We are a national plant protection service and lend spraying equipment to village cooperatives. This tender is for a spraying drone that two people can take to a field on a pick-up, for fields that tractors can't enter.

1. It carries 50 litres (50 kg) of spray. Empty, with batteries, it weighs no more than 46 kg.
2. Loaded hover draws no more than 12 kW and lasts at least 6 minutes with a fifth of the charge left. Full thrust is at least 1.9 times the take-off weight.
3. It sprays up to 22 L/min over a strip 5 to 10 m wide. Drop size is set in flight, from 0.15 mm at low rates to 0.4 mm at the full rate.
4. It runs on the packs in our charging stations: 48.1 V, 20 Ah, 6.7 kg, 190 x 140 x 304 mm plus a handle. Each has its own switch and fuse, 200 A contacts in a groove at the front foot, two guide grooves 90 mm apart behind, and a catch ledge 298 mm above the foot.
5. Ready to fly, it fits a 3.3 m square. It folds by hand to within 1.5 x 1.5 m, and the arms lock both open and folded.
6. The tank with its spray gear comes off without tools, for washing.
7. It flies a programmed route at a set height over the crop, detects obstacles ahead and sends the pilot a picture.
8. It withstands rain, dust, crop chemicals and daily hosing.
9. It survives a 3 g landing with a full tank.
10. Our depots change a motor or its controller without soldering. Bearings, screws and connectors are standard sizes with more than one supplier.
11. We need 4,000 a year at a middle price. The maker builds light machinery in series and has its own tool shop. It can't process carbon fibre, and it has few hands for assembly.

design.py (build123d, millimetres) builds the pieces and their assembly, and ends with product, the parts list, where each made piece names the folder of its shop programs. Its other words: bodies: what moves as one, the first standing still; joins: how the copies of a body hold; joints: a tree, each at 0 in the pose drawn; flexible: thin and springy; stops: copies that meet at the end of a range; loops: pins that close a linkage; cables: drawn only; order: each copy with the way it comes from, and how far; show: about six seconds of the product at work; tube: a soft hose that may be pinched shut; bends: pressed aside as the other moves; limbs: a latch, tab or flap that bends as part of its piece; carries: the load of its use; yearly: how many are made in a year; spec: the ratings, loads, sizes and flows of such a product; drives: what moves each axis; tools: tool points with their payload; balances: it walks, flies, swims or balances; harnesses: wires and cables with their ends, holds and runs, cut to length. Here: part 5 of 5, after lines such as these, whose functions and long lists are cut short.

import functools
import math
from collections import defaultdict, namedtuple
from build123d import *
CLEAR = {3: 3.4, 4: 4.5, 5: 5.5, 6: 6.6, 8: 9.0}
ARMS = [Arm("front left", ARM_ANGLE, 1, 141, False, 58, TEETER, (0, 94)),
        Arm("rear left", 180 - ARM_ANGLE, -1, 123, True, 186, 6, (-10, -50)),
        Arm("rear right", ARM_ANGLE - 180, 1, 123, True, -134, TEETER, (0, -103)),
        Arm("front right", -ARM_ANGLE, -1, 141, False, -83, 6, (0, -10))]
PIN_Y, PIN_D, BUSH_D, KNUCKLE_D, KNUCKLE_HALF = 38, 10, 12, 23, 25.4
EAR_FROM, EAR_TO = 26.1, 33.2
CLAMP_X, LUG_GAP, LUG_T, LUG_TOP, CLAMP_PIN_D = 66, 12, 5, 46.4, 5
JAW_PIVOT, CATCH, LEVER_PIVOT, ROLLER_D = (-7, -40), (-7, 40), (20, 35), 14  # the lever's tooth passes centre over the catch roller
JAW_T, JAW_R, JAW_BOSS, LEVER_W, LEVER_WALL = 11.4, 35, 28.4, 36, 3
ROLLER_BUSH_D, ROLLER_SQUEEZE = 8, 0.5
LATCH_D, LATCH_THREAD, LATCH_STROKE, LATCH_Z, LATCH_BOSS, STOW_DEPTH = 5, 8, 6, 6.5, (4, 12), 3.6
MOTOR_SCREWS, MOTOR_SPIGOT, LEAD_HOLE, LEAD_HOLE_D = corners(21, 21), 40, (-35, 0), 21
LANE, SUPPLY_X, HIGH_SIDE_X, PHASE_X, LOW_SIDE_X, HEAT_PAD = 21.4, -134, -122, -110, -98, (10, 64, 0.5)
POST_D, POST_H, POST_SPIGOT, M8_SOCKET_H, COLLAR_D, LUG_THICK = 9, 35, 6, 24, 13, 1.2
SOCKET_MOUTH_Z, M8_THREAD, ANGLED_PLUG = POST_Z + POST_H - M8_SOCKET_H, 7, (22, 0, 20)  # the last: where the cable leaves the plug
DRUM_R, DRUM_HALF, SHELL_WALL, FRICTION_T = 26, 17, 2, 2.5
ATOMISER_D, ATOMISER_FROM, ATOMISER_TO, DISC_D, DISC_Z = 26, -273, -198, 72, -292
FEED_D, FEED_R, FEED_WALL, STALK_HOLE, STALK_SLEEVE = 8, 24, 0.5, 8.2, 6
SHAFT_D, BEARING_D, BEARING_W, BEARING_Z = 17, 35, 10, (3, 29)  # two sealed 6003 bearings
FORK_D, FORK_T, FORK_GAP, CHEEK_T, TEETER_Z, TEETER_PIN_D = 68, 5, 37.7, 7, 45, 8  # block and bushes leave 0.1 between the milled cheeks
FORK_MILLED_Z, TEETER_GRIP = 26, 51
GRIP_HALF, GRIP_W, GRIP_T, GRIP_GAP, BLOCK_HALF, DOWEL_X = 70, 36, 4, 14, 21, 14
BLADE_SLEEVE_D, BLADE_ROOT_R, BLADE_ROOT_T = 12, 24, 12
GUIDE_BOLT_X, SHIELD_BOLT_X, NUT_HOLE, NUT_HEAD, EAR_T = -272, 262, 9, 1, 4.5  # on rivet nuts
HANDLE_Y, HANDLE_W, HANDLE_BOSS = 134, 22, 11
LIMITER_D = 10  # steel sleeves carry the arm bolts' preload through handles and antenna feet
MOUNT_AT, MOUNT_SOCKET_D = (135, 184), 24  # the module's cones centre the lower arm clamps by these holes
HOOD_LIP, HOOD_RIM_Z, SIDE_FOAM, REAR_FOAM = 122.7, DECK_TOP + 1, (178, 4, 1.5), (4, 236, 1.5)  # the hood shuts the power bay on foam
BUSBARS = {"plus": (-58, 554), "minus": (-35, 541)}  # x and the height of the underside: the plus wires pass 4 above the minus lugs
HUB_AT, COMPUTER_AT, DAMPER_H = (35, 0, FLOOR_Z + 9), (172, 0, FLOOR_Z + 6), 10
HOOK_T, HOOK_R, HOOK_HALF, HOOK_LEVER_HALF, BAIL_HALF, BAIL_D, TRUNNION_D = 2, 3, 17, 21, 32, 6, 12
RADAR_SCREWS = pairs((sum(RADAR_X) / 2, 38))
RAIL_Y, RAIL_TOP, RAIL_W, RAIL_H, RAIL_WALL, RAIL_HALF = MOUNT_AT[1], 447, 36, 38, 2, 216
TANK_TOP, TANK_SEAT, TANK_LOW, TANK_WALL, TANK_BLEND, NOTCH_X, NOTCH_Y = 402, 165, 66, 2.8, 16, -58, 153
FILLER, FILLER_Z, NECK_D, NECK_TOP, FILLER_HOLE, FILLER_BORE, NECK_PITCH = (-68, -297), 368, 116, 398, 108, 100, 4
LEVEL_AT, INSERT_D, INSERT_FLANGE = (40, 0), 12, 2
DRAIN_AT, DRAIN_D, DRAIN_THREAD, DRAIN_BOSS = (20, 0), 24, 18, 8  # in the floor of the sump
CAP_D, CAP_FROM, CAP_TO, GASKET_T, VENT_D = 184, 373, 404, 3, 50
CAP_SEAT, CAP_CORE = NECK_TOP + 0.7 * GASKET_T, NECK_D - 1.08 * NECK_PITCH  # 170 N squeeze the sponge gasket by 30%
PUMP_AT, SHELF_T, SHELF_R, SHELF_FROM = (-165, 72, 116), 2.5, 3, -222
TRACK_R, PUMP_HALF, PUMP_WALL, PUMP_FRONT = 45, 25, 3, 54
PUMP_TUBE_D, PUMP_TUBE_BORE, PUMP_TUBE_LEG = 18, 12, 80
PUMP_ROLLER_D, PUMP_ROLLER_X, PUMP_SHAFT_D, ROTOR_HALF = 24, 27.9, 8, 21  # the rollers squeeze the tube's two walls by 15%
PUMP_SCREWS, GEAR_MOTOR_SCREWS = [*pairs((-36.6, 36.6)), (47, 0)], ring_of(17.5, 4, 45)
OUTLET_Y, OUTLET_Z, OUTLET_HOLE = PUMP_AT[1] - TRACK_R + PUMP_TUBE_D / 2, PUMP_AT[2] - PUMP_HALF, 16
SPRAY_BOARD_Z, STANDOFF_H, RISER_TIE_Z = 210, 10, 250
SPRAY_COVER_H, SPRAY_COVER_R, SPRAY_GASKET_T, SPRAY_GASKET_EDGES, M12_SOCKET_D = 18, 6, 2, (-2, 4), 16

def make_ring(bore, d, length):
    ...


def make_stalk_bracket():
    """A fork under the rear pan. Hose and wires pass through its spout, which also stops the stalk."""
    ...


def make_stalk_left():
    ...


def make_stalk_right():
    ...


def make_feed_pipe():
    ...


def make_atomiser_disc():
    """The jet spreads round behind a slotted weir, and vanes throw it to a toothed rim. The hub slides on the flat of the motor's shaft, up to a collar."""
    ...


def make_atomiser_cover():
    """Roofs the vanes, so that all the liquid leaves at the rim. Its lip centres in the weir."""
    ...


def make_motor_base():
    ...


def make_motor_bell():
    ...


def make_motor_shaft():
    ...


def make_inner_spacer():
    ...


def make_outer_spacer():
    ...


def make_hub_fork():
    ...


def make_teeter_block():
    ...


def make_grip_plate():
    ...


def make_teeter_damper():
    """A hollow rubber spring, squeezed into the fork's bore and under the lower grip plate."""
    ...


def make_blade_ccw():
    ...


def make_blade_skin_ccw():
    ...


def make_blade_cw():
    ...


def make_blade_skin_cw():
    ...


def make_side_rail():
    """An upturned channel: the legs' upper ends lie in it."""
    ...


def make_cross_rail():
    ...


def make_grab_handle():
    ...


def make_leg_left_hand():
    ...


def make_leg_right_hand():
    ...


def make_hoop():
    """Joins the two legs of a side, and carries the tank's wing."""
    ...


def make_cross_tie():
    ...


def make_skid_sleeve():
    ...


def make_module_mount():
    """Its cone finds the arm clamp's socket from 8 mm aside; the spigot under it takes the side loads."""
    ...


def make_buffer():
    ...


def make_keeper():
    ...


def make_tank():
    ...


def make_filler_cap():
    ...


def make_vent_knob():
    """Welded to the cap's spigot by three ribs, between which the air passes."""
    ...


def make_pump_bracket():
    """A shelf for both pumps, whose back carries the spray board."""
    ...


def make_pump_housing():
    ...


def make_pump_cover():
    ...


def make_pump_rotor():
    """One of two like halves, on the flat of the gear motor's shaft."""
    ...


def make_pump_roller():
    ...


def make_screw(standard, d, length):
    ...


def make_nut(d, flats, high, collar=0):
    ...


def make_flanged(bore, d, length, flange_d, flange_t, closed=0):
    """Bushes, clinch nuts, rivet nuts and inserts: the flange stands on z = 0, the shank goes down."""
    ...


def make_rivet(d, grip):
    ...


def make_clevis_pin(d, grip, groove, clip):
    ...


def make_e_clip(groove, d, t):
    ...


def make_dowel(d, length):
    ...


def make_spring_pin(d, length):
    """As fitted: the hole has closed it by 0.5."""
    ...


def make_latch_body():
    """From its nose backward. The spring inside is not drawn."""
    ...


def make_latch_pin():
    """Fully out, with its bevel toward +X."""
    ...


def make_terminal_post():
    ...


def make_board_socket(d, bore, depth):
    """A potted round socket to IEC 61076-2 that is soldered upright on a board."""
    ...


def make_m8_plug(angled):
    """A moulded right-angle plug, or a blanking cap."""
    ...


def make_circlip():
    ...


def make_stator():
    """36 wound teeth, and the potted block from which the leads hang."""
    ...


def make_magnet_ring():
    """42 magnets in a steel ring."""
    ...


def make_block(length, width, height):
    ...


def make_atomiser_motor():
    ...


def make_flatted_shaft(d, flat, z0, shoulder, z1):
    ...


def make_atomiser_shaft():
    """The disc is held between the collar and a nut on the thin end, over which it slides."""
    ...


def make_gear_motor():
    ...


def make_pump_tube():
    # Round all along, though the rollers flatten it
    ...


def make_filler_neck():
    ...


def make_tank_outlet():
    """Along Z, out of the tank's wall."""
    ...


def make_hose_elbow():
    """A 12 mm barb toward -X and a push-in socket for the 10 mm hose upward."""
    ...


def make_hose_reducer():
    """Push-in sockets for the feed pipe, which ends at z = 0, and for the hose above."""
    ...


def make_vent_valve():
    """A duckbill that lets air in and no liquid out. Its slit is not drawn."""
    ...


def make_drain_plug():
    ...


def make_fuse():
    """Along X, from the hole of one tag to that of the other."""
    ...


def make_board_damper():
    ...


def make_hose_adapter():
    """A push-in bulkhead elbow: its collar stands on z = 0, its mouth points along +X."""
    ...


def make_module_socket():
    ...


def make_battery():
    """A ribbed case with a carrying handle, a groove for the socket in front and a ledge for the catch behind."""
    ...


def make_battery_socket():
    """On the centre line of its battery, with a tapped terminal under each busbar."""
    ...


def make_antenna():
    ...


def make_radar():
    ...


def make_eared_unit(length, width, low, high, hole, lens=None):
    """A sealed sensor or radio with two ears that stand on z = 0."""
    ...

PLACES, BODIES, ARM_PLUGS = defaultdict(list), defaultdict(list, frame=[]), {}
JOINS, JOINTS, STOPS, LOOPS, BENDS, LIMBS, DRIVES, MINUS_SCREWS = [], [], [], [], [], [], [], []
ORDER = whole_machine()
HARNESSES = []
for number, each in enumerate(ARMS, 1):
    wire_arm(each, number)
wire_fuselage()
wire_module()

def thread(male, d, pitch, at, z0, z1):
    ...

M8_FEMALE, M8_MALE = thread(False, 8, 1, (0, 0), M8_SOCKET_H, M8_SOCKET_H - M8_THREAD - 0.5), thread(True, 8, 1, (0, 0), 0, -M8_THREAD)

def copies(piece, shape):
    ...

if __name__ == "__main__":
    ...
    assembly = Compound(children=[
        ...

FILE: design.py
        *copies("Stalk bracket", make_stalk_bracket()),  # Stalk bracket
        *copies("Stalk left", make_stalk_left()),  # Stalk left
        *copies("Stalk right", make_stalk_right()),  # Stalk right
        *copies("Feed pipe", make_feed_pipe()),  # Feed pipe
        *copies("Atomiser disc", make_atomiser_disc()),  # Atomiser disc
        *copies("Atomiser cover", make_atomiser_cover()),  # Atomiser cover
        *copies("Motor base", make_motor_base()),  # Motor base
        *copies("Motor bell", make_motor_bell()),  # Motor bell
        *copies("Motor shaft", make_motor_shaft()),  # Motor shaft
        *copies("Inner spacer", make_inner_spacer()),  # Inner spacer
        *copies("Outer spacer", make_outer_spacer()),  # Outer spacer
        *copies("Hub fork", make_hub_fork()),  # Hub fork
        *copies("Teeter block", make_teeter_block()),  # Teeter block
        *copies("Grip plate", make_grip_plate()),  # Grip plate
        *copies("Teeter damper", make_teeter_damper()),  # Teeter damper
        *copies("Blade CCW", make_blade_ccw()),  # Blade CCW
        *copies("Blade CW", make_blade_cw()),  # Blade CW
        *copies("Blade skin CCW", make_blade_skin_ccw()),  # Blade skin CCW
        *copies("Blade skin CW", make_blade_skin_cw()),  # Blade skin CW
        *copies("Side rail", make_side_rail()),  # Side rail
        *copies("Cross rail", make_cross_rail()),  # Cross rail
        *copies("Grab handle", make_grab_handle()),  # Grab handle
        *copies("Leg left-hand", make_leg_left_hand()),  # Leg left-hand
        *copies("Leg right-hand", make_leg_right_hand()),  # Leg right-hand
        *copies("Hoop", make_hoop()),  # Hoop
        *copies("Cross tie", make_cross_tie()),  # Cross tie
        *copies("Skid sleeve", make_skid_sleeve()),  # Skid sleeve
        *copies("Module mount", make_module_mount()),  # Module mount
        *copies("Buffer", make_buffer()),  # Buffer
        *copies("Keeper", make_keeper()),  # Keeper
        *copies("Tank", make_tank()),  # Tank
        *copies("Filler cap", make_filler_cap()),  # Filler cap
        *copies("Vent knob", make_vent_knob()),  # Vent knob
        *copies("Pump bracket", make_pump_bracket()),  # Pump bracket
        *copies("Pump housing", make_pump_housing()),  # Pump housing
        *copies("Pump cover", make_pump_cover()),  # Pump cover
        *copies("Pump rotor", make_pump_rotor()),  # Pump rotor
        *copies("Pump roller", make_pump_roller()),  # Pump roller
        *copies("Battery", make_battery()),  # Battery
        *copies("Battery socket", make_battery_socket()),  # Battery socket
        *copies("Fuse", make_fuse()),  # Fuse
        *copies("Stator", make_stator()),  # Stator
        *copies("Magnet ring", make_magnet_ring()),  # Magnet ring
        *copies("Rotor bearing outer", make_ring(22.9, BEARING_D, BEARING_W)),  # Rotor bearing outer
        *copies("Rotor bearing inner", make_ring(SHAFT_D, 22.8, BEARING_W)),  # Rotor bearing inner
        *copies("Circlip", make_circlip()),  # Circlip
        *copies("Shaft washer", make_ring(8.4, 22, 2)),  # Shaft washer
        *copies("Teeter bush", make_flanged(TEETER_PIN_D + 0.04, TEETER_PIN_D + 2, 10, 13.6, 0.8)),  # Teeter bush
        *copies("Teeter pin", make_clevis_pin(TEETER_PIN_D, TEETER_GRIP, 6, 0.7)),  # Teeter pin
        *copies("E-clip 6", make_e_clip(6, 12, 0.7)),  # E-clip 6
        *copies("Hub pin", make_spring_pin(5, 20)),  # Hub pin
        *copies("Blade sleeve", make_ring(8.1, BLADE_SLEEVE_D, GRIP_GAP)),  # Blade sleeve
        *copies("Blade washer", make_ring(BLADE_SLEEVE_D + 0.1, GRIP_W, 1.2)),  # Blade washer
        *copies("Hinge bush", make_flanged(PIN_D + 0.04, BUSH_D, 12, 18, 0.9)),  # Hinge bush
        *copies("Hinge pin", make_clevis_pin(PIN_D, 2 * EAR_TO - 0.4, 8, 1)),  # Hinge pin
        *copies("E-clip 8", make_e_clip(8, 16, 1)),  # E-clip 8
        *copies("Catch roller", make_ring(ROLLER_BUSH_D - 0.2, ROLLER_D, 11)),  # Catch roller
        *copies("Catch bush", make_ring(CLAMP_PIN_D + 0.1, ROLLER_BUSH_D, 11.8)),  # Catch bush
        *copies("Latch body", make_latch_body()),  # Latch body
        *copies("Latch pin", make_latch_pin()),  # Latch pin
        *copies("Socket rivet", make_rivet(5, 6)),  # Socket rivet
        *copies("Seat rivet", make_rivet(5, 6.6)),  # Seat rivet
        *copies("Sleeve rivet", make_rivet(5, 5.6)),  # Sleeve rivet
        *copies("Clamp rivet", make_rivet(CLAMP_PIN_D, LUG_GAP + 2 * LUG_T)),  # Clamp rivet
        *copies("Lever rivet", make_rivet(CLAMP_PIN_D, LEVER_W - 0.6)),  # Lever rivet
        *copies("Hook rivet", make_rivet(5, 2 * HOOK_LEVER_HALF)),  # Hook rivet
        *copies("Hook spacer", make_ring(TRUNNION_D + 0.2, 18, 5)),  # Hook spacer
        *copies("Thermal pad", make_block(*HEAT_PAD)),  # Thermal pad
        *copies("Terminal post", make_terminal_post()),  # Terminal post
        *copies("Socket M8 3-pole", make_board_socket(POST_D, 8, M8_THREAD)),  # Socket M8 3-pole
        *copies("Socket M8 4-pole", make_board_socket(POST_D, 8, M8_THREAD)),  # Socket M8 4-pole
        *copies("Socket M12 4-pole", make_board_socket(M12_SOCKET_D, 12, 9)),  # Socket M12 4-pole
        *copies("Angled plug M8", make_m8_plug(True)),  # Angled plug M8
        *copies("Socket cap M8", make_m8_plug(False)),  # Socket cap M8
        *copies("Foam strip", make_block(*REAR_FOAM)),  # Foam strip
        *copies("Side foam", make_block(*SIDE_FOAM)),  # Side foam
        *copies("Atomiser motor", make_atomiser_motor()),  # Atomiser motor
        *copies("Atomiser shaft", make_atomiser_shaft()),  # Atomiser shaft
        *copies("Disc nut", make_ring(3, 16, 6)),  # Disc nut
        *copies("Stalk sleeve", make_ring(6.1, 8, STALK_SLEEVE)),  # Stalk sleeve
        *copies("Rail spacer", make_ring(6.4, 12, RAIL_H - RAIL_WALL - INSERT_FLANGE)),  # Rail spacer
        *copies("Long limiter", make_ring(CLEAR[6], LIMITER_D, HANDLE_BOSS)),  # Long limiter
        *copies("Short limiter", make_ring(CLEAR[6], LIMITER_D, 3)),  # Short limiter
        *copies("Lead grommet", make_flanged(18.5, LEAD_HOLE_D + 1.6, 4, 26, 1.5)),  # Lead grommet
        *copies("Stalk washer", make_ring(STALK_HOLE, 30, FRICTION_T)),  # Stalk washer
        *copies("Antenna", make_antenna()),  # Antenna
        *copies("Antenna grommet", make_flanged(4, MOUNT_SOCKET_D + 0.4, 2.5, MOUNT_SOCKET_D + 4, 1.2)),  # Antenna grommet
        *copies("Bung", make_flanged(18, MOUNT_SOCKET_D + 0.4, 2.5, MOUNT_SOCKET_D + 4, 1.2, 3)),  # Bung
        *copies("Grommet M8", make_flanged(POST_D - 0.5, POST_D + 4.3, 3, POST_D + 8, 1.5)),  # Grommet M8
        *copies("Grommet M12", make_flanged(M12_SOCKET_D - 0.5, M12_SOCKET_D + 4.3, 3, M12_SOCKET_D + 8, 1.5)),  # Grommet M12
        *copies("Antenna nut", make_nut(8, 13, 4)),  # Antenna nut
        *copies("Radar", make_radar()),  # Radar
        *copies("Radio", make_eared_unit(56, 40, 0, 16, 3.9)),  # Radio
        *copies("Terrain sensor", make_eared_unit(44, 40, -8, 16, 3.9)),  # Terrain sensor
        *copies("Camera", make_eared_unit(34, 38, -8, 32, 3.9, 22)),  # Camera
        *copies("Level sensor", make_eared_unit(40, 34, 0, 18, CLEAR[6])),  # Level sensor
        *copies("Module socket", make_module_socket()),  # Module socket
        *copies("Hose adapter", make_hose_adapter()),  # Hose adapter
        *copies("Bulkhead nut", make_nut(16, 20, 4)),  # Bulkhead nut
        *copies("Tank insert", make_flanged(6, INSERT_D, 12, 24, INSERT_FLANGE, 2)),  # Tank insert
        *copies("Filler neck", make_filler_neck()),  # Filler neck
        *copies("Tank outlet", make_tank_outlet()),  # Tank outlet
        *copies("Drain boss", make_flanged(DRAIN_THREAD, DRAIN_D, TANK_WALL, 34, DRAIN_BOSS)),  # Drain boss
        *copies("Drain washer", make_ring(DRAIN_THREAD + 0.2, 25, 2)),  # Drain washer
        *copies("Drain plug", make_drain_plug()),  # Drain plug
        *copies("Strainer", make_flanged(FILLER_BORE - 3, FILLER_BORE - 1, 80, FILLER_BORE + 3, 1.5, 1)),  # Strainer
        *copies("Cap gasket", make_ring(FILLER_BORE + 4, NECK_D, GASKET_T)),  # Cap gasket
        *copies("Vent valve", make_vent_valve()),  # Vent valve
        *copies("Pump motor", make_gear_motor()),  # Pump motor
        *copies("Pump shaft", make_flatted_shaft(PUMP_SHAFT_D, 3, -2 * PUMP_HALF - SHELF_T - 2, ROTOR_HALF - PUMP_HALF - SHELF_T, 23.9)),  # Pump shaft
        *copies("Pump bearing outer", make_ring(10.7, 16, 5)),  # Pump bearing outer
        *copies("Pump bearing inner", make_ring(PUMP_SHAFT_D, 10.6, 5)),  # Pump bearing inner
        *copies("Roller pin", make_dowel(8, 2 * ROTOR_HALF - 2)),  # Roller pin
        *copies("Pump tube", make_pump_tube()),  # Pump tube
        *copies("Hose clip", make_ring(PUMP_TUBE_D - 0.2, PUMP_TUBE_D + 1.2, 7)),  # Hose clip
        *copies("Hose elbow", make_hose_elbow()),  # Hose elbow
        *copies("Hose reducer", make_hose_reducer()),  # Hose reducer
        *copies("Rivet nut", make_flanged(6, NUT_HOLE, 14, 13, NUT_HEAD)),  # Rivet nut
        *copies("Insert M3", make_flanged(3, 4, 5, 0, 0)),  # Insert M3
        *copies("Insert M5", make_flanged(5, 6, 8, 0, 0)),  # Insert M5
        *copies("Insert M6", make_flanged(6, 7, 8, 0, 0)),  # Insert M6
        *copies("Clinch nut M4", make_flanged(4, 5.4, 0.9, 7.9, 2)),  # Clinch nut M4
        *copies("Clinch nut M5", make_flanged(5, 6.4, 0.9, 8.7, 2)),  # Clinch nut M5
        *copies("Standoff", make_ring(3, 4.2, STANDOFF_H)),  # Standoff
        *copies("Board damper", make_board_damper()),  # Board damper
        *copies("Nut M6", make_nut(6, 10, 5.2)),  # Nut M6
        *copies("Lock nut M5", make_nut(5, 8, 4.7, 1.5)),  # Lock nut M5
        *copies("Lock nut M6", make_nut(6, 10, 5.2, 1.8)),  # Lock nut M6
        *copies("Lock nut M8", make_nut(8, 13, 6.8, 2.4)),  # Lock nut M8
        *copies("Button screw M3x8", make_screw("ISO7380", 3, 8)),  # Button screw M3x8
        *copies("Sealing screw M3x8", make_screw("ISO7380", 3, 8)),  # Sealing screw M3x8
        *copies("Button screw M4x10", make_screw("ISO7380", 4, 10)),  # Button screw M4x10
        *copies("Button screw M5x12", make_screw("ISO7380", 5, 12)),  # Button screw M5x12
        *copies("Button screw M5x40", make_screw("ISO7380", 5, 40)),  # Button screw M5x40
        *copies("Button screw M5x8", make_screw("ISO7380", 5, 8)),  # Button screw M5x8
        *copies("Button screw M6x12", make_screw("ISO7380", 6, 12)),  # Button screw M6x12
        *copies("Button screw M6x45", make_screw("ISO7380", 6, 45)),  # Button screw M6x45
        *copies("Button screw M8x16", make_screw("ISO7380", 8, 16)),  # Button screw M8x16
        *copies("Button screw M8x35", make_screw("ISO7380", 8, 35)),  # Button screw M8x35
        *copies("Cap screw M4x55", make_screw("ISO4762", 4, 55)),  # Cap screw M4x55
        *copies("Cap screw M5x16", make_screw("ISO4762", 5, 16)),  # Cap screw M5x16
        *copies("Cap screw M6x100", make_screw("ISO4762", 6, 100)),  # Cap screw M6x100
        *copies("Cap screw M6x110", make_screw("ISO4762", 6, 110)),  # Cap screw M6x110
        *copies("Cap screw M6x16", make_screw("ISO4762", 6, 16)),  # Cap screw M6x16
        *copies("Cap screw M6x20", make_screw("ISO4762", 6, 20)),  # Cap screw M6x20
        *copies("Cap screw M6x45", make_screw("ISO4762", 6, 45)),  # Cap screw M6x45
        *copies("Cap screw M8x100", make_screw("ISO4762", 8, 100)),  # Cap screw M8x100
        *copies("Tapping screw 3.5x13", make_screw("TAPPING", 3.5, 13)),  # Tapping screw 3.5x13
        *copies("Tapping screw 3.5x9.5", make_screw("TAPPING", 3.5, 9.5)),  # Tapping screw 3.5x9.5
        *copies("Tapping screw 4.2x13", make_screw("TAPPING", 4.2, 13)),  # Tapping screw 4.2x13
    ])

product = {
    "name": "Crop-spraying quadcopter with 50 litre spray module",
    "yearly": 4000,
    "pieces": {
        "Centre frame": {"folder": "centre_frame", "material": "aluminium A380", "finish": "black paint"},
        "Frame brace": {"folder": "frame_brace", "material": "aluminium 6061-T6", "finish": "black anodised"},
        "Beam": {"folder": "beam", "material": "aluminium 6061-T6", "finish": "black anodised"},
        "Beam plug": {"folder": "beam_plug", "material": "TPE", "finish": "black plastic"},
        "Arm clamp": {"folder": "arm_clamp", "material": "aluminium A380", "finish": "black paint"},
        "Handle": {"folder": "handle", "material": "PA6-GF30", "finish": "black plastic"},
        "Antenna bracket left": {"folder": "antenna_bracket_left", "material": "PA6-GF30", "finish": "black plastic"},
        "Antenna bracket right": {"folder": "antenna_bracket_right", "material": "PA6-GF30", "finish": "black plastic"},
        "Side panel": {"folder": "side_panel", "material": "ASA", "finish": "black plastic"},
        "Hook bracket": {"folder": "hook_bracket", "material": "stainless steel 420", "finish": "black paint"},
        "Hook handle": {"folder": "hook_handle", "material": "PA6-GF30", "finish": "black plastic"},
        "Hook catch": {"folder": "hook_catch", "material": "stainless spring steel 301", "finish": "stainless steel", "flexible": True},
        "Hook trunnion": {"folder": "hook_trunnion", "material": "stainless steel 303", "finish": "stainless steel"},
        "Hook bail": {"folder": "hook_bail", "material": "stainless steel 304", "finish": "stainless steel"},
        "Battery guide": {"folder": "battery_guide", "material": "PA6-GF30", "finish": "black plastic"},
        "Bottom shield": {"folder": "bottom_shield", "material": "PA6-GF30", "finish": "black plastic"},
        "Hood": {"folder": "hood", "material": "ASA", "finish": "black plastic"},
        "Canopy": {"folder": "canopy", "material": "ASA", "finish": "#d4142e plastic"},
        "Busbar": {"folder": "busbar", "material": "copper", "finish": "tin"},
        "Busbar isolator": {"folder": "busbar_isolator", "material": "PBT-GF30 V0", "finish": "black plastic"},
        "Busbar cover": {"folder": "busbar_cover", "material": "PC V0", "finish": "black plastic"},
        "Board cover": {"folder": "board_cover", "material": "PC V0", "finish": "black plastic"},
        "Spray cover": {"folder": "spray_cover", "material": "PBT-GF30 V0", "finish": "black plastic"},
        "Spray gasket": {"folder": "spray_gasket", "material": "foam", "finish": "black rubber"},
        "Hub board": {"folder": "hub_board", "material": "FR4", "finish": "green"},
        "Flight board": {"folder": "flight_board", "material": "FR4", "finish": "green"},
        "Spray board": {"folder": "spray_board", "material": "FR4", "finish": "green"},
        "Controller board": {"folder": "controller_board", "material": "FR4", "finish": "green"},
        "Inner tube": {"folder": "inner_tube", "material": "aluminium 6061-T6", "finish": "black anodised"},
        "Outer tube": {"folder": "outer_tube", "material": "aluminium 6061-T6", "finish": "black anodised"},
        "Root boot": {"folder": "root_boot", "material": "rubber EPDM", "finish": "black rubber"},
        "Tube grommet": {"folder": "tube_grommet", "material": "rubber EPDM", "finish": "black rubber"},
        "Hinge root": {"folder": "hinge_root", "material": "aluminium A380", "finish": "black paint"},
        "Hinge sleeve": {"folder": "hinge_sleeve", "material": "aluminium A380", "finish": "black paint"},
        "Clamp jaw": {"folder": "clamp_jaw", "material": "aluminium A380", "finish": "black paint"},
        "Clamp lever": {"folder": "clamp_lever", "material": "PA6-GF30", "finish": "#d4142e plastic"},
        "Motor seat": {"folder": "motor_seat", "material": "aluminium A380", "finish": "black paint"},
        "Front pan": {"folder": "front_pan", "material": "aluminium A380", "finish": "black paint"},
        "Rear pan": {"folder": "rear_pan", "material": "aluminium A380", "finish": "black paint"},
        "Controller lid": {"folder": "controller_lid", "material": "aluminium A380", "finish": "black paint"},
        "Controller gasket": {"folder": "controller_gasket", "material": "rubber EPDM", "finish": "black rubber"},
        "Backplate": {"folder": "backplate", "material": "PA6-GF30", "finish": "black plastic"},
        "Bumper": {"folder": "bumper", "material": "ASA", "finish": "#d4142e plastic"},
        "Stalk bracket": {"folder": "stalk_bracket", "material": "PA6-GF30", "finish": "black plastic"},
        "Stalk left": {"folder": "stalk_left", "material": "PA6-GF30", "finish": "black plastic"},
        "Stalk right": {"folder": "stalk_right", "material": "PA6-GF30", "finish": "black plastic"},
        "Feed pipe": {"folder": "feed_pipe", "material": "stainless steel 316", "finish": "stainless steel"},
        "Atomiser disc": {"folder": "atomiser_disc", "material": "acetal (POM)", "finish": "black plastic"},
        "Atomiser cover": {"folder": "atomiser_cover", "material": "acetal (POM)", "finish": "black plastic"},
        "Motor base": {"folder": "motor_base", "material": "aluminium A380", "finish": "black paint"},
        "Motor bell": {"folder": "motor_bell", "material": "aluminium A380", "finish": "black paint"},
        "Motor shaft": {"folder": "motor_shaft", "material": "alloy steel 42CrMo4", "finish": "blackened steel"},
        "Inner spacer": {"folder": "inner_spacer", "material": "aluminium 6061-T6", "finish": "aluminium"},

        "Outer spacer": {"folder": "outer_spacer", "material": "aluminium 6061-T6", "finish": "aluminium"},
        "Hub fork": {"folder": "hub_fork", "material": "aluminium A380", "finish": "black paint"},
        "Teeter block": {"folder": "teeter_block", "material": "aluminium 6061-T6", "finish": "black anodised"},
        "Grip plate": {"folder": "grip_plate", "material": "aluminium 7075-T6", "finish": "black anodised"},
        "Teeter damper": {"folder": "teeter_damper", "material": "rubber EPDM", "finish": "black rubber"},
        "Blade CCW": {"folder": "blade_ccw", "material": "PA6-GF30", "finish": "#2c3340 plastic"},
        "Blade CW": {"folder": "blade_cw", "material": "PA6-GF30", "finish": "#2c3340 plastic"},
        "Blade skin CCW": {"folder": "blade_skin_ccw", "material": "PA6-GF30", "finish": "#2c3340 plastic"},
        "Blade skin CW": {"folder": "blade_skin_cw", "material": "PA6-GF30", "finish": "#2c3340 plastic"},
        "Side rail": {"folder": "side_rail", "material": "aluminium 6061-T6", "finish": "black paint"},
        "Cross rail": {"folder": "cross_rail", "material": "aluminium 6061-T6", "finish": "black paint"},
        "Grab handle": {"folder": "grab_handle", "material": "aluminium 6061-T6", "finish": "black paint"},
        "Leg left-hand": {"folder": "leg_left_hand", "material": "aluminium 6061-T6", "finish": "black paint"},
        "Leg right-hand": {"folder": "leg_right_hand", "material": "aluminium 6061-T6", "finish": "black paint"},
        "Hoop": {"folder": "hoop", "material": "aluminium 6061-T6", "finish": "black paint"},
        "Cross tie": {"folder": "cross_tie", "material": "aluminium 6061-T6", "finish": "black anodised"},
        "Skid sleeve": {"folder": "skid_sleeve", "material": "rubber EPDM", "finish": "black rubber"},
        "Module mount": {"folder": "module_mount", "material": "PA6-GF30", "finish": "black plastic"},
        "Buffer": {"folder": "buffer", "material": "rubber EPDM", "finish": "black rubber"},
        "Keeper": {"folder": "keeper", "material": "stainless steel 304", "finish": "black paint"},
        "Tank": {"folder": "tank", "material": "HDPE", "finish": "white plastic"},
        "Filler cap": {"folder": "filler_cap", "material": "PP", "finish": "black plastic", "threads": [thread(False, NECK_D, NECK_PITCH, (0, 0), CAP_FROM + 5, CAP_SEAT - NECK_PITCH)]},
        "Vent knob": {"folder": "vent_knob", "material": "PP", "finish": "#d4142e plastic"},
        "Pump bracket": {"folder": "pump_bracket", "material": "aluminium 5052-H32", "finish": "black paint"},
        "Pump housing": {"folder": "pump_housing", "material": "PA6-GF30", "finish": "black plastic"},
        "Pump cover": {"folder": "pump_cover", "material": "PA6-GF30", "finish": "black plastic"},
        "Pump rotor": {"folder": "pump_rotor", "material": "PA6-GF30", "finish": "black plastic"},
        "Pump roller": {"folder": "pump_roller", "material": "aluminium 6061-T6", "finish": "black anodised"},
        "Battery": {"bought": "lithium battery pack 13S 48.1 V 20 Ah with switch, fuse, protection board with CAN, and thermistor", "material": "PC", "finish": "black plastic", "grams": 6700},
        "Battery socket": {"bought": "blade socket 60 V 200 A with three data contacts on a lead", "material": "PBT-GF30 V0", "finish": "black plastic", "grams": 130, "threads": [thread(False, 6, 1, (x, 0), z, z - 12) for x, z in BUSBARS.values()]},
        "Fuse": {"bought": "bolt-down fuse 10 A 125 V DC", "material": "copper", "finish": "tin", "grams": 8},
        "Stator": {"bought": "frameless outrunner motor 136 x 27, 48 V 4000 W, 78 rpm/V", "material": "electrical steel M270-35A", "finish": "copper", "grams": 880},
        "Magnet ring": {"bought": "frameless outrunner motor 136 x 27, 48 V 4000 W, 78 rpm/V", "material": "mild steel S235", "finish": "nickel", "grams": 340},
        "Rotor bearing outer": {"bought": "BEARING 6003"},
        "Rotor bearing inner": {"bought": "BEARING 6003"},
        "Circlip": {"bought": "circlip DIN 472 35 x 1.5", "material": "stainless spring steel 301", "finish": "stainless steel", "grams": 3, "flexible": True},
        "Shaft washer": {"bought": "washer 8.4 x 22 x 2", "material": "stainless steel 304", "finish": "stainless steel", "grams": 5},
        "Teeter bush": {"bought": "flanged plain bush 8 x 10 x 10", "material": "acetal (POM)", "finish": "grey plastic", "grams": 1},
        "Teeter pin": {"bought": "grooved clevis pin 8 x 55, hardened and ground", "material": "stainless steel 420", "finish": "stainless steel", "grams": 25},
        "E-clip 6": {"bought": "DIN6799 6"},
        "Hub pin": {"bought": "slotted spring pin ISO 8752 5 x 20", "material": "stainless spring steel 301", "finish": "stainless steel", "grams": 2},
        "Blade sleeve": {"bought": "hardened and ground spacer sleeve 8 x 12 x 14", "material": "stainless steel 420", "finish": "stainless steel", "grams": 7},
        "Blade washer": {"bought": "PTFE-faced rubber washer 12 x 36 x 1.2", "material": "rubber EPDM", "finish": "black plastic", "grams": 1},
        "Hinge bush": {"bought": "flanged plain bush 10 x 12 x 12", "material": "phosphor bronze", "finish": "bronze", "grams": 4},
        "Hinge pin": {"bought": "grooved clevis pin 10 x 70, hardened and ground", "material": "stainless steel 420", "finish": "stainless steel", "grams": 45},
        "E-clip 8": {"bought": "DIN6799 8"},
        "Catch roller": {"bought": "polyurethane roller 8 x 14 x 11", "material": "TPU", "finish": "black rubber", "grams": 1.4},
        "Catch bush": {"bought": "plain bush 5 x 8 x 12", "material": "sintered bronze", "finish": "bronze", "grams": 2.5},
        "Latch body": {"bought": "sprung latch plunger M8 with bevelled 5 mm pin and locking patch", "material": "stainless steel 304", "finish": "blackened steel", "grams": 6, "threads": [thread(True, LATCH_THREAD, 1.25, (0, 0), 16, 0)]},
        "Latch pin": {"bought": "sprung latch plunger M8 with bevelled 5 mm pin and locking patch", "material": "stainless steel 304", "finish": "black plastic", "grams": 6},
        "Socket rivet": {"bought": "RIVET 5x6"},
        "Seat rivet": {"bought": "RIVET 5x6.6"},
        "Sleeve rivet": {"bought": "RIVET 5x5.6"},
        "Clamp rivet": {"bought": "RIVET 5x22"},
        "Lever rivet": {"bought": "RIVET 5x35.4"},
        "Hook rivet": {"bought": "RIVET 5x42"},
        "Hook spacer": {"bought": "nylon spacer 12 x 18 x 5", "material": "PA6", "finish": "black plastic", "grams": 1},
        "Thermal pad": {"bought": "insulating thermal gap pad 10 x 64 x 0.5, 6 W/mK", "material": "silicone", "finish": "grey rubber", "grams": 1},
        "Terminal post": {"bought": "solder-in terminal post M5 x 35, 200 A", "material": "brass C360", "finish": "tin", "grams": 18, "threads": [thread(False, 5, 0.8, (0, 0), POST_H, POST_H - 10)]},
        "Socket M8 3-pole": {"bought": "sealed M8 board socket, 3 poles 60 V 4 A", "material": "brass C360", "finish": "nickel", "grams": 5, "threads": [M8_FEMALE]},
        "Socket M8 4-pole": {"bought": "sealed M8 board socket, 4 poles 30 V 4 A", "material": "brass C360", "finish": "nickel", "grams": 5, "threads": [M8_FEMALE]},
        "Socket M12 4-pole": {"bought": "sealed M12 power board socket, 4 poles 63 V 12 A", "material": "brass C360", "finish": "nickel", "grams": 16},
        "Angled plug M8": {"bought": "sealed right-angle M8 cable plug", "material": "PA6", "finish": "black plastic", "grams": 6, "threads": [M8_MALE]},
        "Socket cap M8": {"bought": "M8 blanking cap", "material": "PA6", "finish": "black plastic", "grams": 1, "threads": [M8_MALE]},
        "Foam strip": {"bought": "self-adhesive closed-cell foam strip 4 x 1.5 x 236", "material": "foam", "finish": "black rubber", "grams": 0.4},
        "Side foam": {"bought": "self-adhesive closed-cell foam strip 4 x 1.5 x 178", "material": "foam", "finish": "black rubber", "grams": 0.3},
        "Atomiser motor": {"bought": "sealed brushless motor 26 x 75, 48 V 100 W, 0.1 N m, with LIN driver and collared shaft", "material": "stainless steel 304", "finish": "stainless steel", "grams": 142},
        "Atomiser shaft": {"bought": "sealed brushless motor 26 x 75, 48 V 100 W, 0.1 N m, with LIN driver and collared shaft", "material": "stainless steel 304", "finish": "stainless steel", "grams": 9, "threads": [thread(True, 3, 0.5, (0, 0), DISC_Z, DISC_Z - 7)]},
        "Disc nut": {"bought": "knurled thumb nut M3 x 16 with locking ring", "material": "stainless steel 304", "finish": "stainless steel", "grams": 9, "threads": [thread(False, 3, 0.5, (0, 0), 0, 6)]},
        "Stalk sleeve": {"bought": "spacer sleeve 6 x 8", "material": "stainless steel 304", "finish": "stainless steel", "grams": 1},
        "Rail spacer": {"bought": "spacer 6.4 x 12 x 34", "material": "aluminium 6061-T6", "finish": "aluminium", "grams": 7},
        "Long limiter": {"bought": "knurled compression limiter 6.6 x 10 x 11", "material": "stainless steel 304", "finish": "stainless steel", "grams": 4},
        "Short limiter": {"bought": "knurled compression limiter 6.6 x 10 x 3", "material": "stainless steel 304", "finish": "stainless steel", "grams": 1},
        "Lead grommet": {"bought": "grommet 18.5 x 22", "material": "rubber EPDM", "finish": "black rubber", "grams": 1},
        "Stalk washer": {"bought": "rubber washer 8 x 30 x 2.5", "material": "rubber EPDM", "finish": "black rubber", "grams": 1},
        "Antenna": {"bought": "RTK helix antenna with coax lead", "material": "ASA", "finish": "black plastic", "grams": 20, "threads": [thread(True, 8, 1.25, (0, 0), 0, -9)]},
        "Antenna grommet": {"bought": "grommet 4 x 24", "material": "rubber EPDM", "finish": "black rubber", "grams": 2},
        "Bung": {"bought": "blanking grommet 24", "material": "rubber EPDM", "finish": "black rubber", "grams": 2},
        "Grommet M8": {"bought": "sealing grommet 9 x 13", "material": "rubber EPDM", "finish": "black rubber", "grams": 0.6},
        "Grommet M12": {"bought": "sealing grommet 16 x 20", "material": "rubber EPDM", "finish": "black rubber", "grams": 1},
        "Antenna nut": {"bought": "ISO4035 M8"},
        "Radar": {"bought": "obstacle radar 12 V 5 W, CAN", "material": "PC", "finish": "black plastic", "grams": 130, "threads": [thread(False, 4, 0.7, p, 0, 10) for p in RADAR_SCREWS]},
        "Radio": {"bought": "data radio with inner aerial 12 V 4 W", "material": "PC", "finish": "black plastic", "grams": 45},
        "Terrain sensor": {"bought": "terrain radar 12 V 2 W, CAN", "material": "PC", "finish": "black plastic", "grams": 45},
        "Camera": {"bought": "pilot camera 12 V 2 W", "material": "PC", "finish": "black plastic", "grams": 50},
        "Level sensor": {"bought": "non-contact level sensor 12 V 1 W", "material": "PC", "finish": "black plastic", "grams": 40},
        "Module socket": {"bought": "M12 power panel socket, 4 poles 63 V 12 A, with leads", "material": "brass C360", "finish": "nickel", "grams": 22, "threads": [thread(True, 16, 1.5, (0, 0), 0, -12)]},
        "Hose adapter": {"bought": "push-in bulkhead elbow for 10 mm hose", "material": "acetal (POM)", "finish": "black plastic", "grams": 14, "threads": [thread(True, 16, 1.5, (0, 0), 0, -16)]},
        "Bulkhead nut": {"bought": "lock nut M16 x 1.5", "material": "PA6", "finish": "black plastic", "grams": 1, "threads": [thread(False, 16, 1.5, (0, 0), 0, 4)]},
        "Tank insert": {"bought": "spin-weld boss with blind M6 insert", "material": "HDPE", "finish": "white plastic", "grams": 5, "threads": [thread(False, 6, 1, (0, 0), INSERT_FLANGE, -10)]},
        "Filler neck": {"bought": "spin-weld filler neck 116 x 4", "material": "HDPE", "finish": "white plastic", "grams": 70, "threads": [thread(True, NECK_D, NECK_PITCH, (0, 0), NECK_TOP - FILLER_Z, 4)]},
        "Tank outlet": {"bought": "spin-weld outlet with strainer and 12 mm barb", "material": "HDPE", "finish": "white plastic", "grams": 7},
        "Drain boss": {"bought": "flush spin-weld boss M18 x 1.5", "material": "HDPE", "finish": "white plastic", "grams": 6, "threads": [thread(False, DRAIN_THREAD, 1.5, (0, 0), DRAIN_BOSS, -TANK_WALL)]},
        "Drain washer": {"bought": "rubber washer 18 x 25 x 2", "material": "rubber EPDM", "finish": "black rubber", "grams": 0.5},
        "Drain plug": {"bought": "wing plug M18 x 1.5", "material": "PP", "finish": "black plastic", "grams": 5, "threads": [thread(True, DRAIN_THREAD, 1.5, (0, 0), 0, -10)]},
        "Strainer": {"bought": "mesh filler basket 95 mm", "material": "PP", "finish": "black plastic", "grams": 25},
        "Cap gasket": {"bought": "closed-cell EPDM sponge gasket 104 x 116 x 3", "material": "foam", "finish": "black rubber", "grams": 1},
        "Vent valve": {"bought": "duckbill check valve 8", "material": "rubber EPDM", "finish": "black rubber", "grams": 0.5},
        "Pump motor": {"bought": "brushless planetary gear motor 8:1, 48 V 110 W, with LIN driver and lip seal", "material": "aluminium 6061-T6", "finish": "black paint", "grams": 430, "threads": [thread(False, 4, 0.7, p, 0, 10) for p in GEAR_MOTOR_SCREWS]},
        "Pump shaft": {"bought": "brushless planetary gear motor 8:1, 48 V 110 W, with LIN driver and lip seal", "material": "stainless steel 304", "finish": "stainless steel", "grams": 27},
        "Pump bearing outer": {"bought": "BEARING 688"},
        "Pump bearing inner": {"bought": "BEARING 688"},
        "Roller pin": {"bought": "ISO2338 8x40"},
        "Pump tube": {"bought": "peristaltic hose 12 x 18", "material": "TPE", "finish": "beige rubber", "grams": 38, "tube": PUMP_TUBE_D},
        "Hose clip": {"bought": "stepless hose clip 18", "material": "stainless steel 304", "finish": "stainless steel", "grams": 2},
        "Hose elbow": {"bought": "elbow, 12 mm barb to 10 mm push-in", "material": "PP", "finish": "black plastic", "grams": 7},
        "Hose reducer": {"bought": "push-in reducer 10 to 8", "material": "acetal (POM)", "finish": "black plastic", "grams": 7},
        "Rivet nut": {"bought": "rivet nut M6", "material": "stainless steel 304", "finish": "stainless steel", "grams": 4, "threads": [thread(False, 6, 1, (0, 0), NUT_HEAD, -14)]},
        "Insert M3": {"bought": "INSERT M3x5"},
        "Insert M5": {"bought": "INSERT M5x8"},
        "Insert M6": {"bought": "INSERT M6x8"},
        "Clinch nut M4": {"bought": "CLINCH M4"},
        "Clinch nut M5": {"bought": "CLINCH M5"},
        "Standoff": {"bought": "STANDOFF M3x10"},
        "Board damper": {"bought": "silicone vibration mount 8 x 10, M3 stud and M3 socket", "material": "silicone", "finish": "grey rubber", "grams": 1.5, "threads": [thread(True, 3, 0.5, (0, 0), 0, -4.5), thread(False, 3, 0.5, (0, 0), DAMPER_H, DAMPER_H - 5.5)]},
        "Nut M6": {"bought": "ISO4032 M6"},
        "Lock nut M5": {"bought": "ISO7040 M5"},
        "Lock nut M6": {"bought": "ISO7040 M6"},
        "Lock nut M8": {"bought": "ISO7040 M8"},
        "Button screw M3x8": {"bought": "ISO7380 M3x8 with locking patch", "finish": "stainless steel"},
        "Sealing screw M3x8": {"bought": "ISO7380 M3x8 with sealing ring and locking patch", "finish": "stainless steel"},
        "Button screw M4x10": {"bought": "ISO7380 M4x10 with locking patch", "finish": "stainless steel"},
        "Button screw M5x12": {"bought": "ISO7380 M5x12 with locking patch", "finish": "stainless steel"},
        "Button screw M5x40": {"bought": "ISO7380 M5x40", "finish": "stainless steel"},
        "Button screw M5x8": {"bought": "ISO7380 M5x8 with locking patch", "finish": "stainless steel"},
        "Button screw M6x12": {"bought": "ISO7380 M6x12 with locking patch", "finish": "stainless steel"},
        "Button screw M6x45": {"bought": "ISO7380 M6x45 with locking patch", "finish": "stainless steel"},
        "Button screw M8x16": {"bought": "ISO7380 M8x16 with locking patch", "finish": "stainless steel"},
        "Button screw M8x35": {"bought": "ISO7380 M8x35", "finish": "stainless steel"},
        "Cap screw M4x55": {"bought": "ISO4762 M4x55 with locking patch", "finish": "stainless steel"},
        "Cap screw M5x16": {"bought": "ISO4762 M5x16 with locking patch", "finish": "stainless steel"},
        "Cap screw M6x100": {"bought": "ISO4762 M6x100", "finish": "stainless steel"},
        "Cap screw M6x110": {"bought": "ISO4762 M6x110", "finish": "stainless steel"},
        "Cap screw M6x16": {"bought": "ISO4762 M6x16 with locking patch", "finish": "stainless steel"},
        "Cap screw M6x20": {"bought": "ISO4762 M6x20 with locking patch", "finish": "stainless steel"},
        "Cap screw M6x45": {"bought": "ISO4762 M6x45 with locking patch", "finish": "stainless steel"},
        "Cap screw M8x100": {"bought": "ISO4762 M8x100", "finish": "stainless steel"},
        "Tapping screw 3.5x13": {"bought": "TAPPING 3.5x13", "finish": "stainless steel"},
        "Tapping screw 3.5x9.5": {"bought": "TAPPING 3.5x9.5", "finish": "stainless steel"},
        "Tapping screw 4.2x13": {"bought": "TAPPING 4.2x13", "finish": "stainless steel"},
    },
    "bodies": dict(BODIES),
    "joins": JOINS,
    "joints": JOINTS,
    "stops": STOPS,
    "loops": LOOPS,
    "bends": BENDS,
    "limbs": LIMBS,
    "drives": DRIVES,
    "balances": True,
    "tools": [{"on": "Tank-1", "at": [0, 0, 270], "payload_kg": 50}],
    "order": ORDER,
    "harnesses": HARNESSES,
    "cables": [{"d": 5, "finish": "white plastic", "through": [  # the cap's tether
        ["cap", [FILLER[0] + 8, FILLER[1] - 22, CAP_TO + 10], [0.2, -1, 0]], ["cap", [FILLER[0] + 20, FILLER[1] - 96, CAP_TO - 4], [0, -0.4, -1]],
        ["frame", [FILLER[0] + 12, FILLER[1] - 77, 305], [0, 0.2, -1]]]}],
    "show": [
        {"move": {f"{a.name} {part}": -angle for a in ARMS for part, angle in (("hub", a.tilt), ("blade 1", a.swings[0]), ("blade 2", a.swings[1]))}, "seconds": 1.2},
        {"move": {f"{a.name} rotor": 360 for a in ARMS}, "seconds": 1.5},
        {"move": {d["joint"]: 1080 if "pump" in d["joint"] else 2160 for d in DRIVES}, "seconds": 3.5, "steady": True}],
    "carries": [{"on": ["Tank-1"], "newtons": 500}],
    "spec": {"grams": 46000, "volts": 48, "watts": 12000, "flows": [  # empty with batteries; power in loaded hover
        {"of": "water", "bar": 0.03, "in": [*FILLER, FILLER_Z - 70], "out": [NOTCH_X - 40, OUTLET_Y, OUTLET_Z], "bore": 8}]},
}
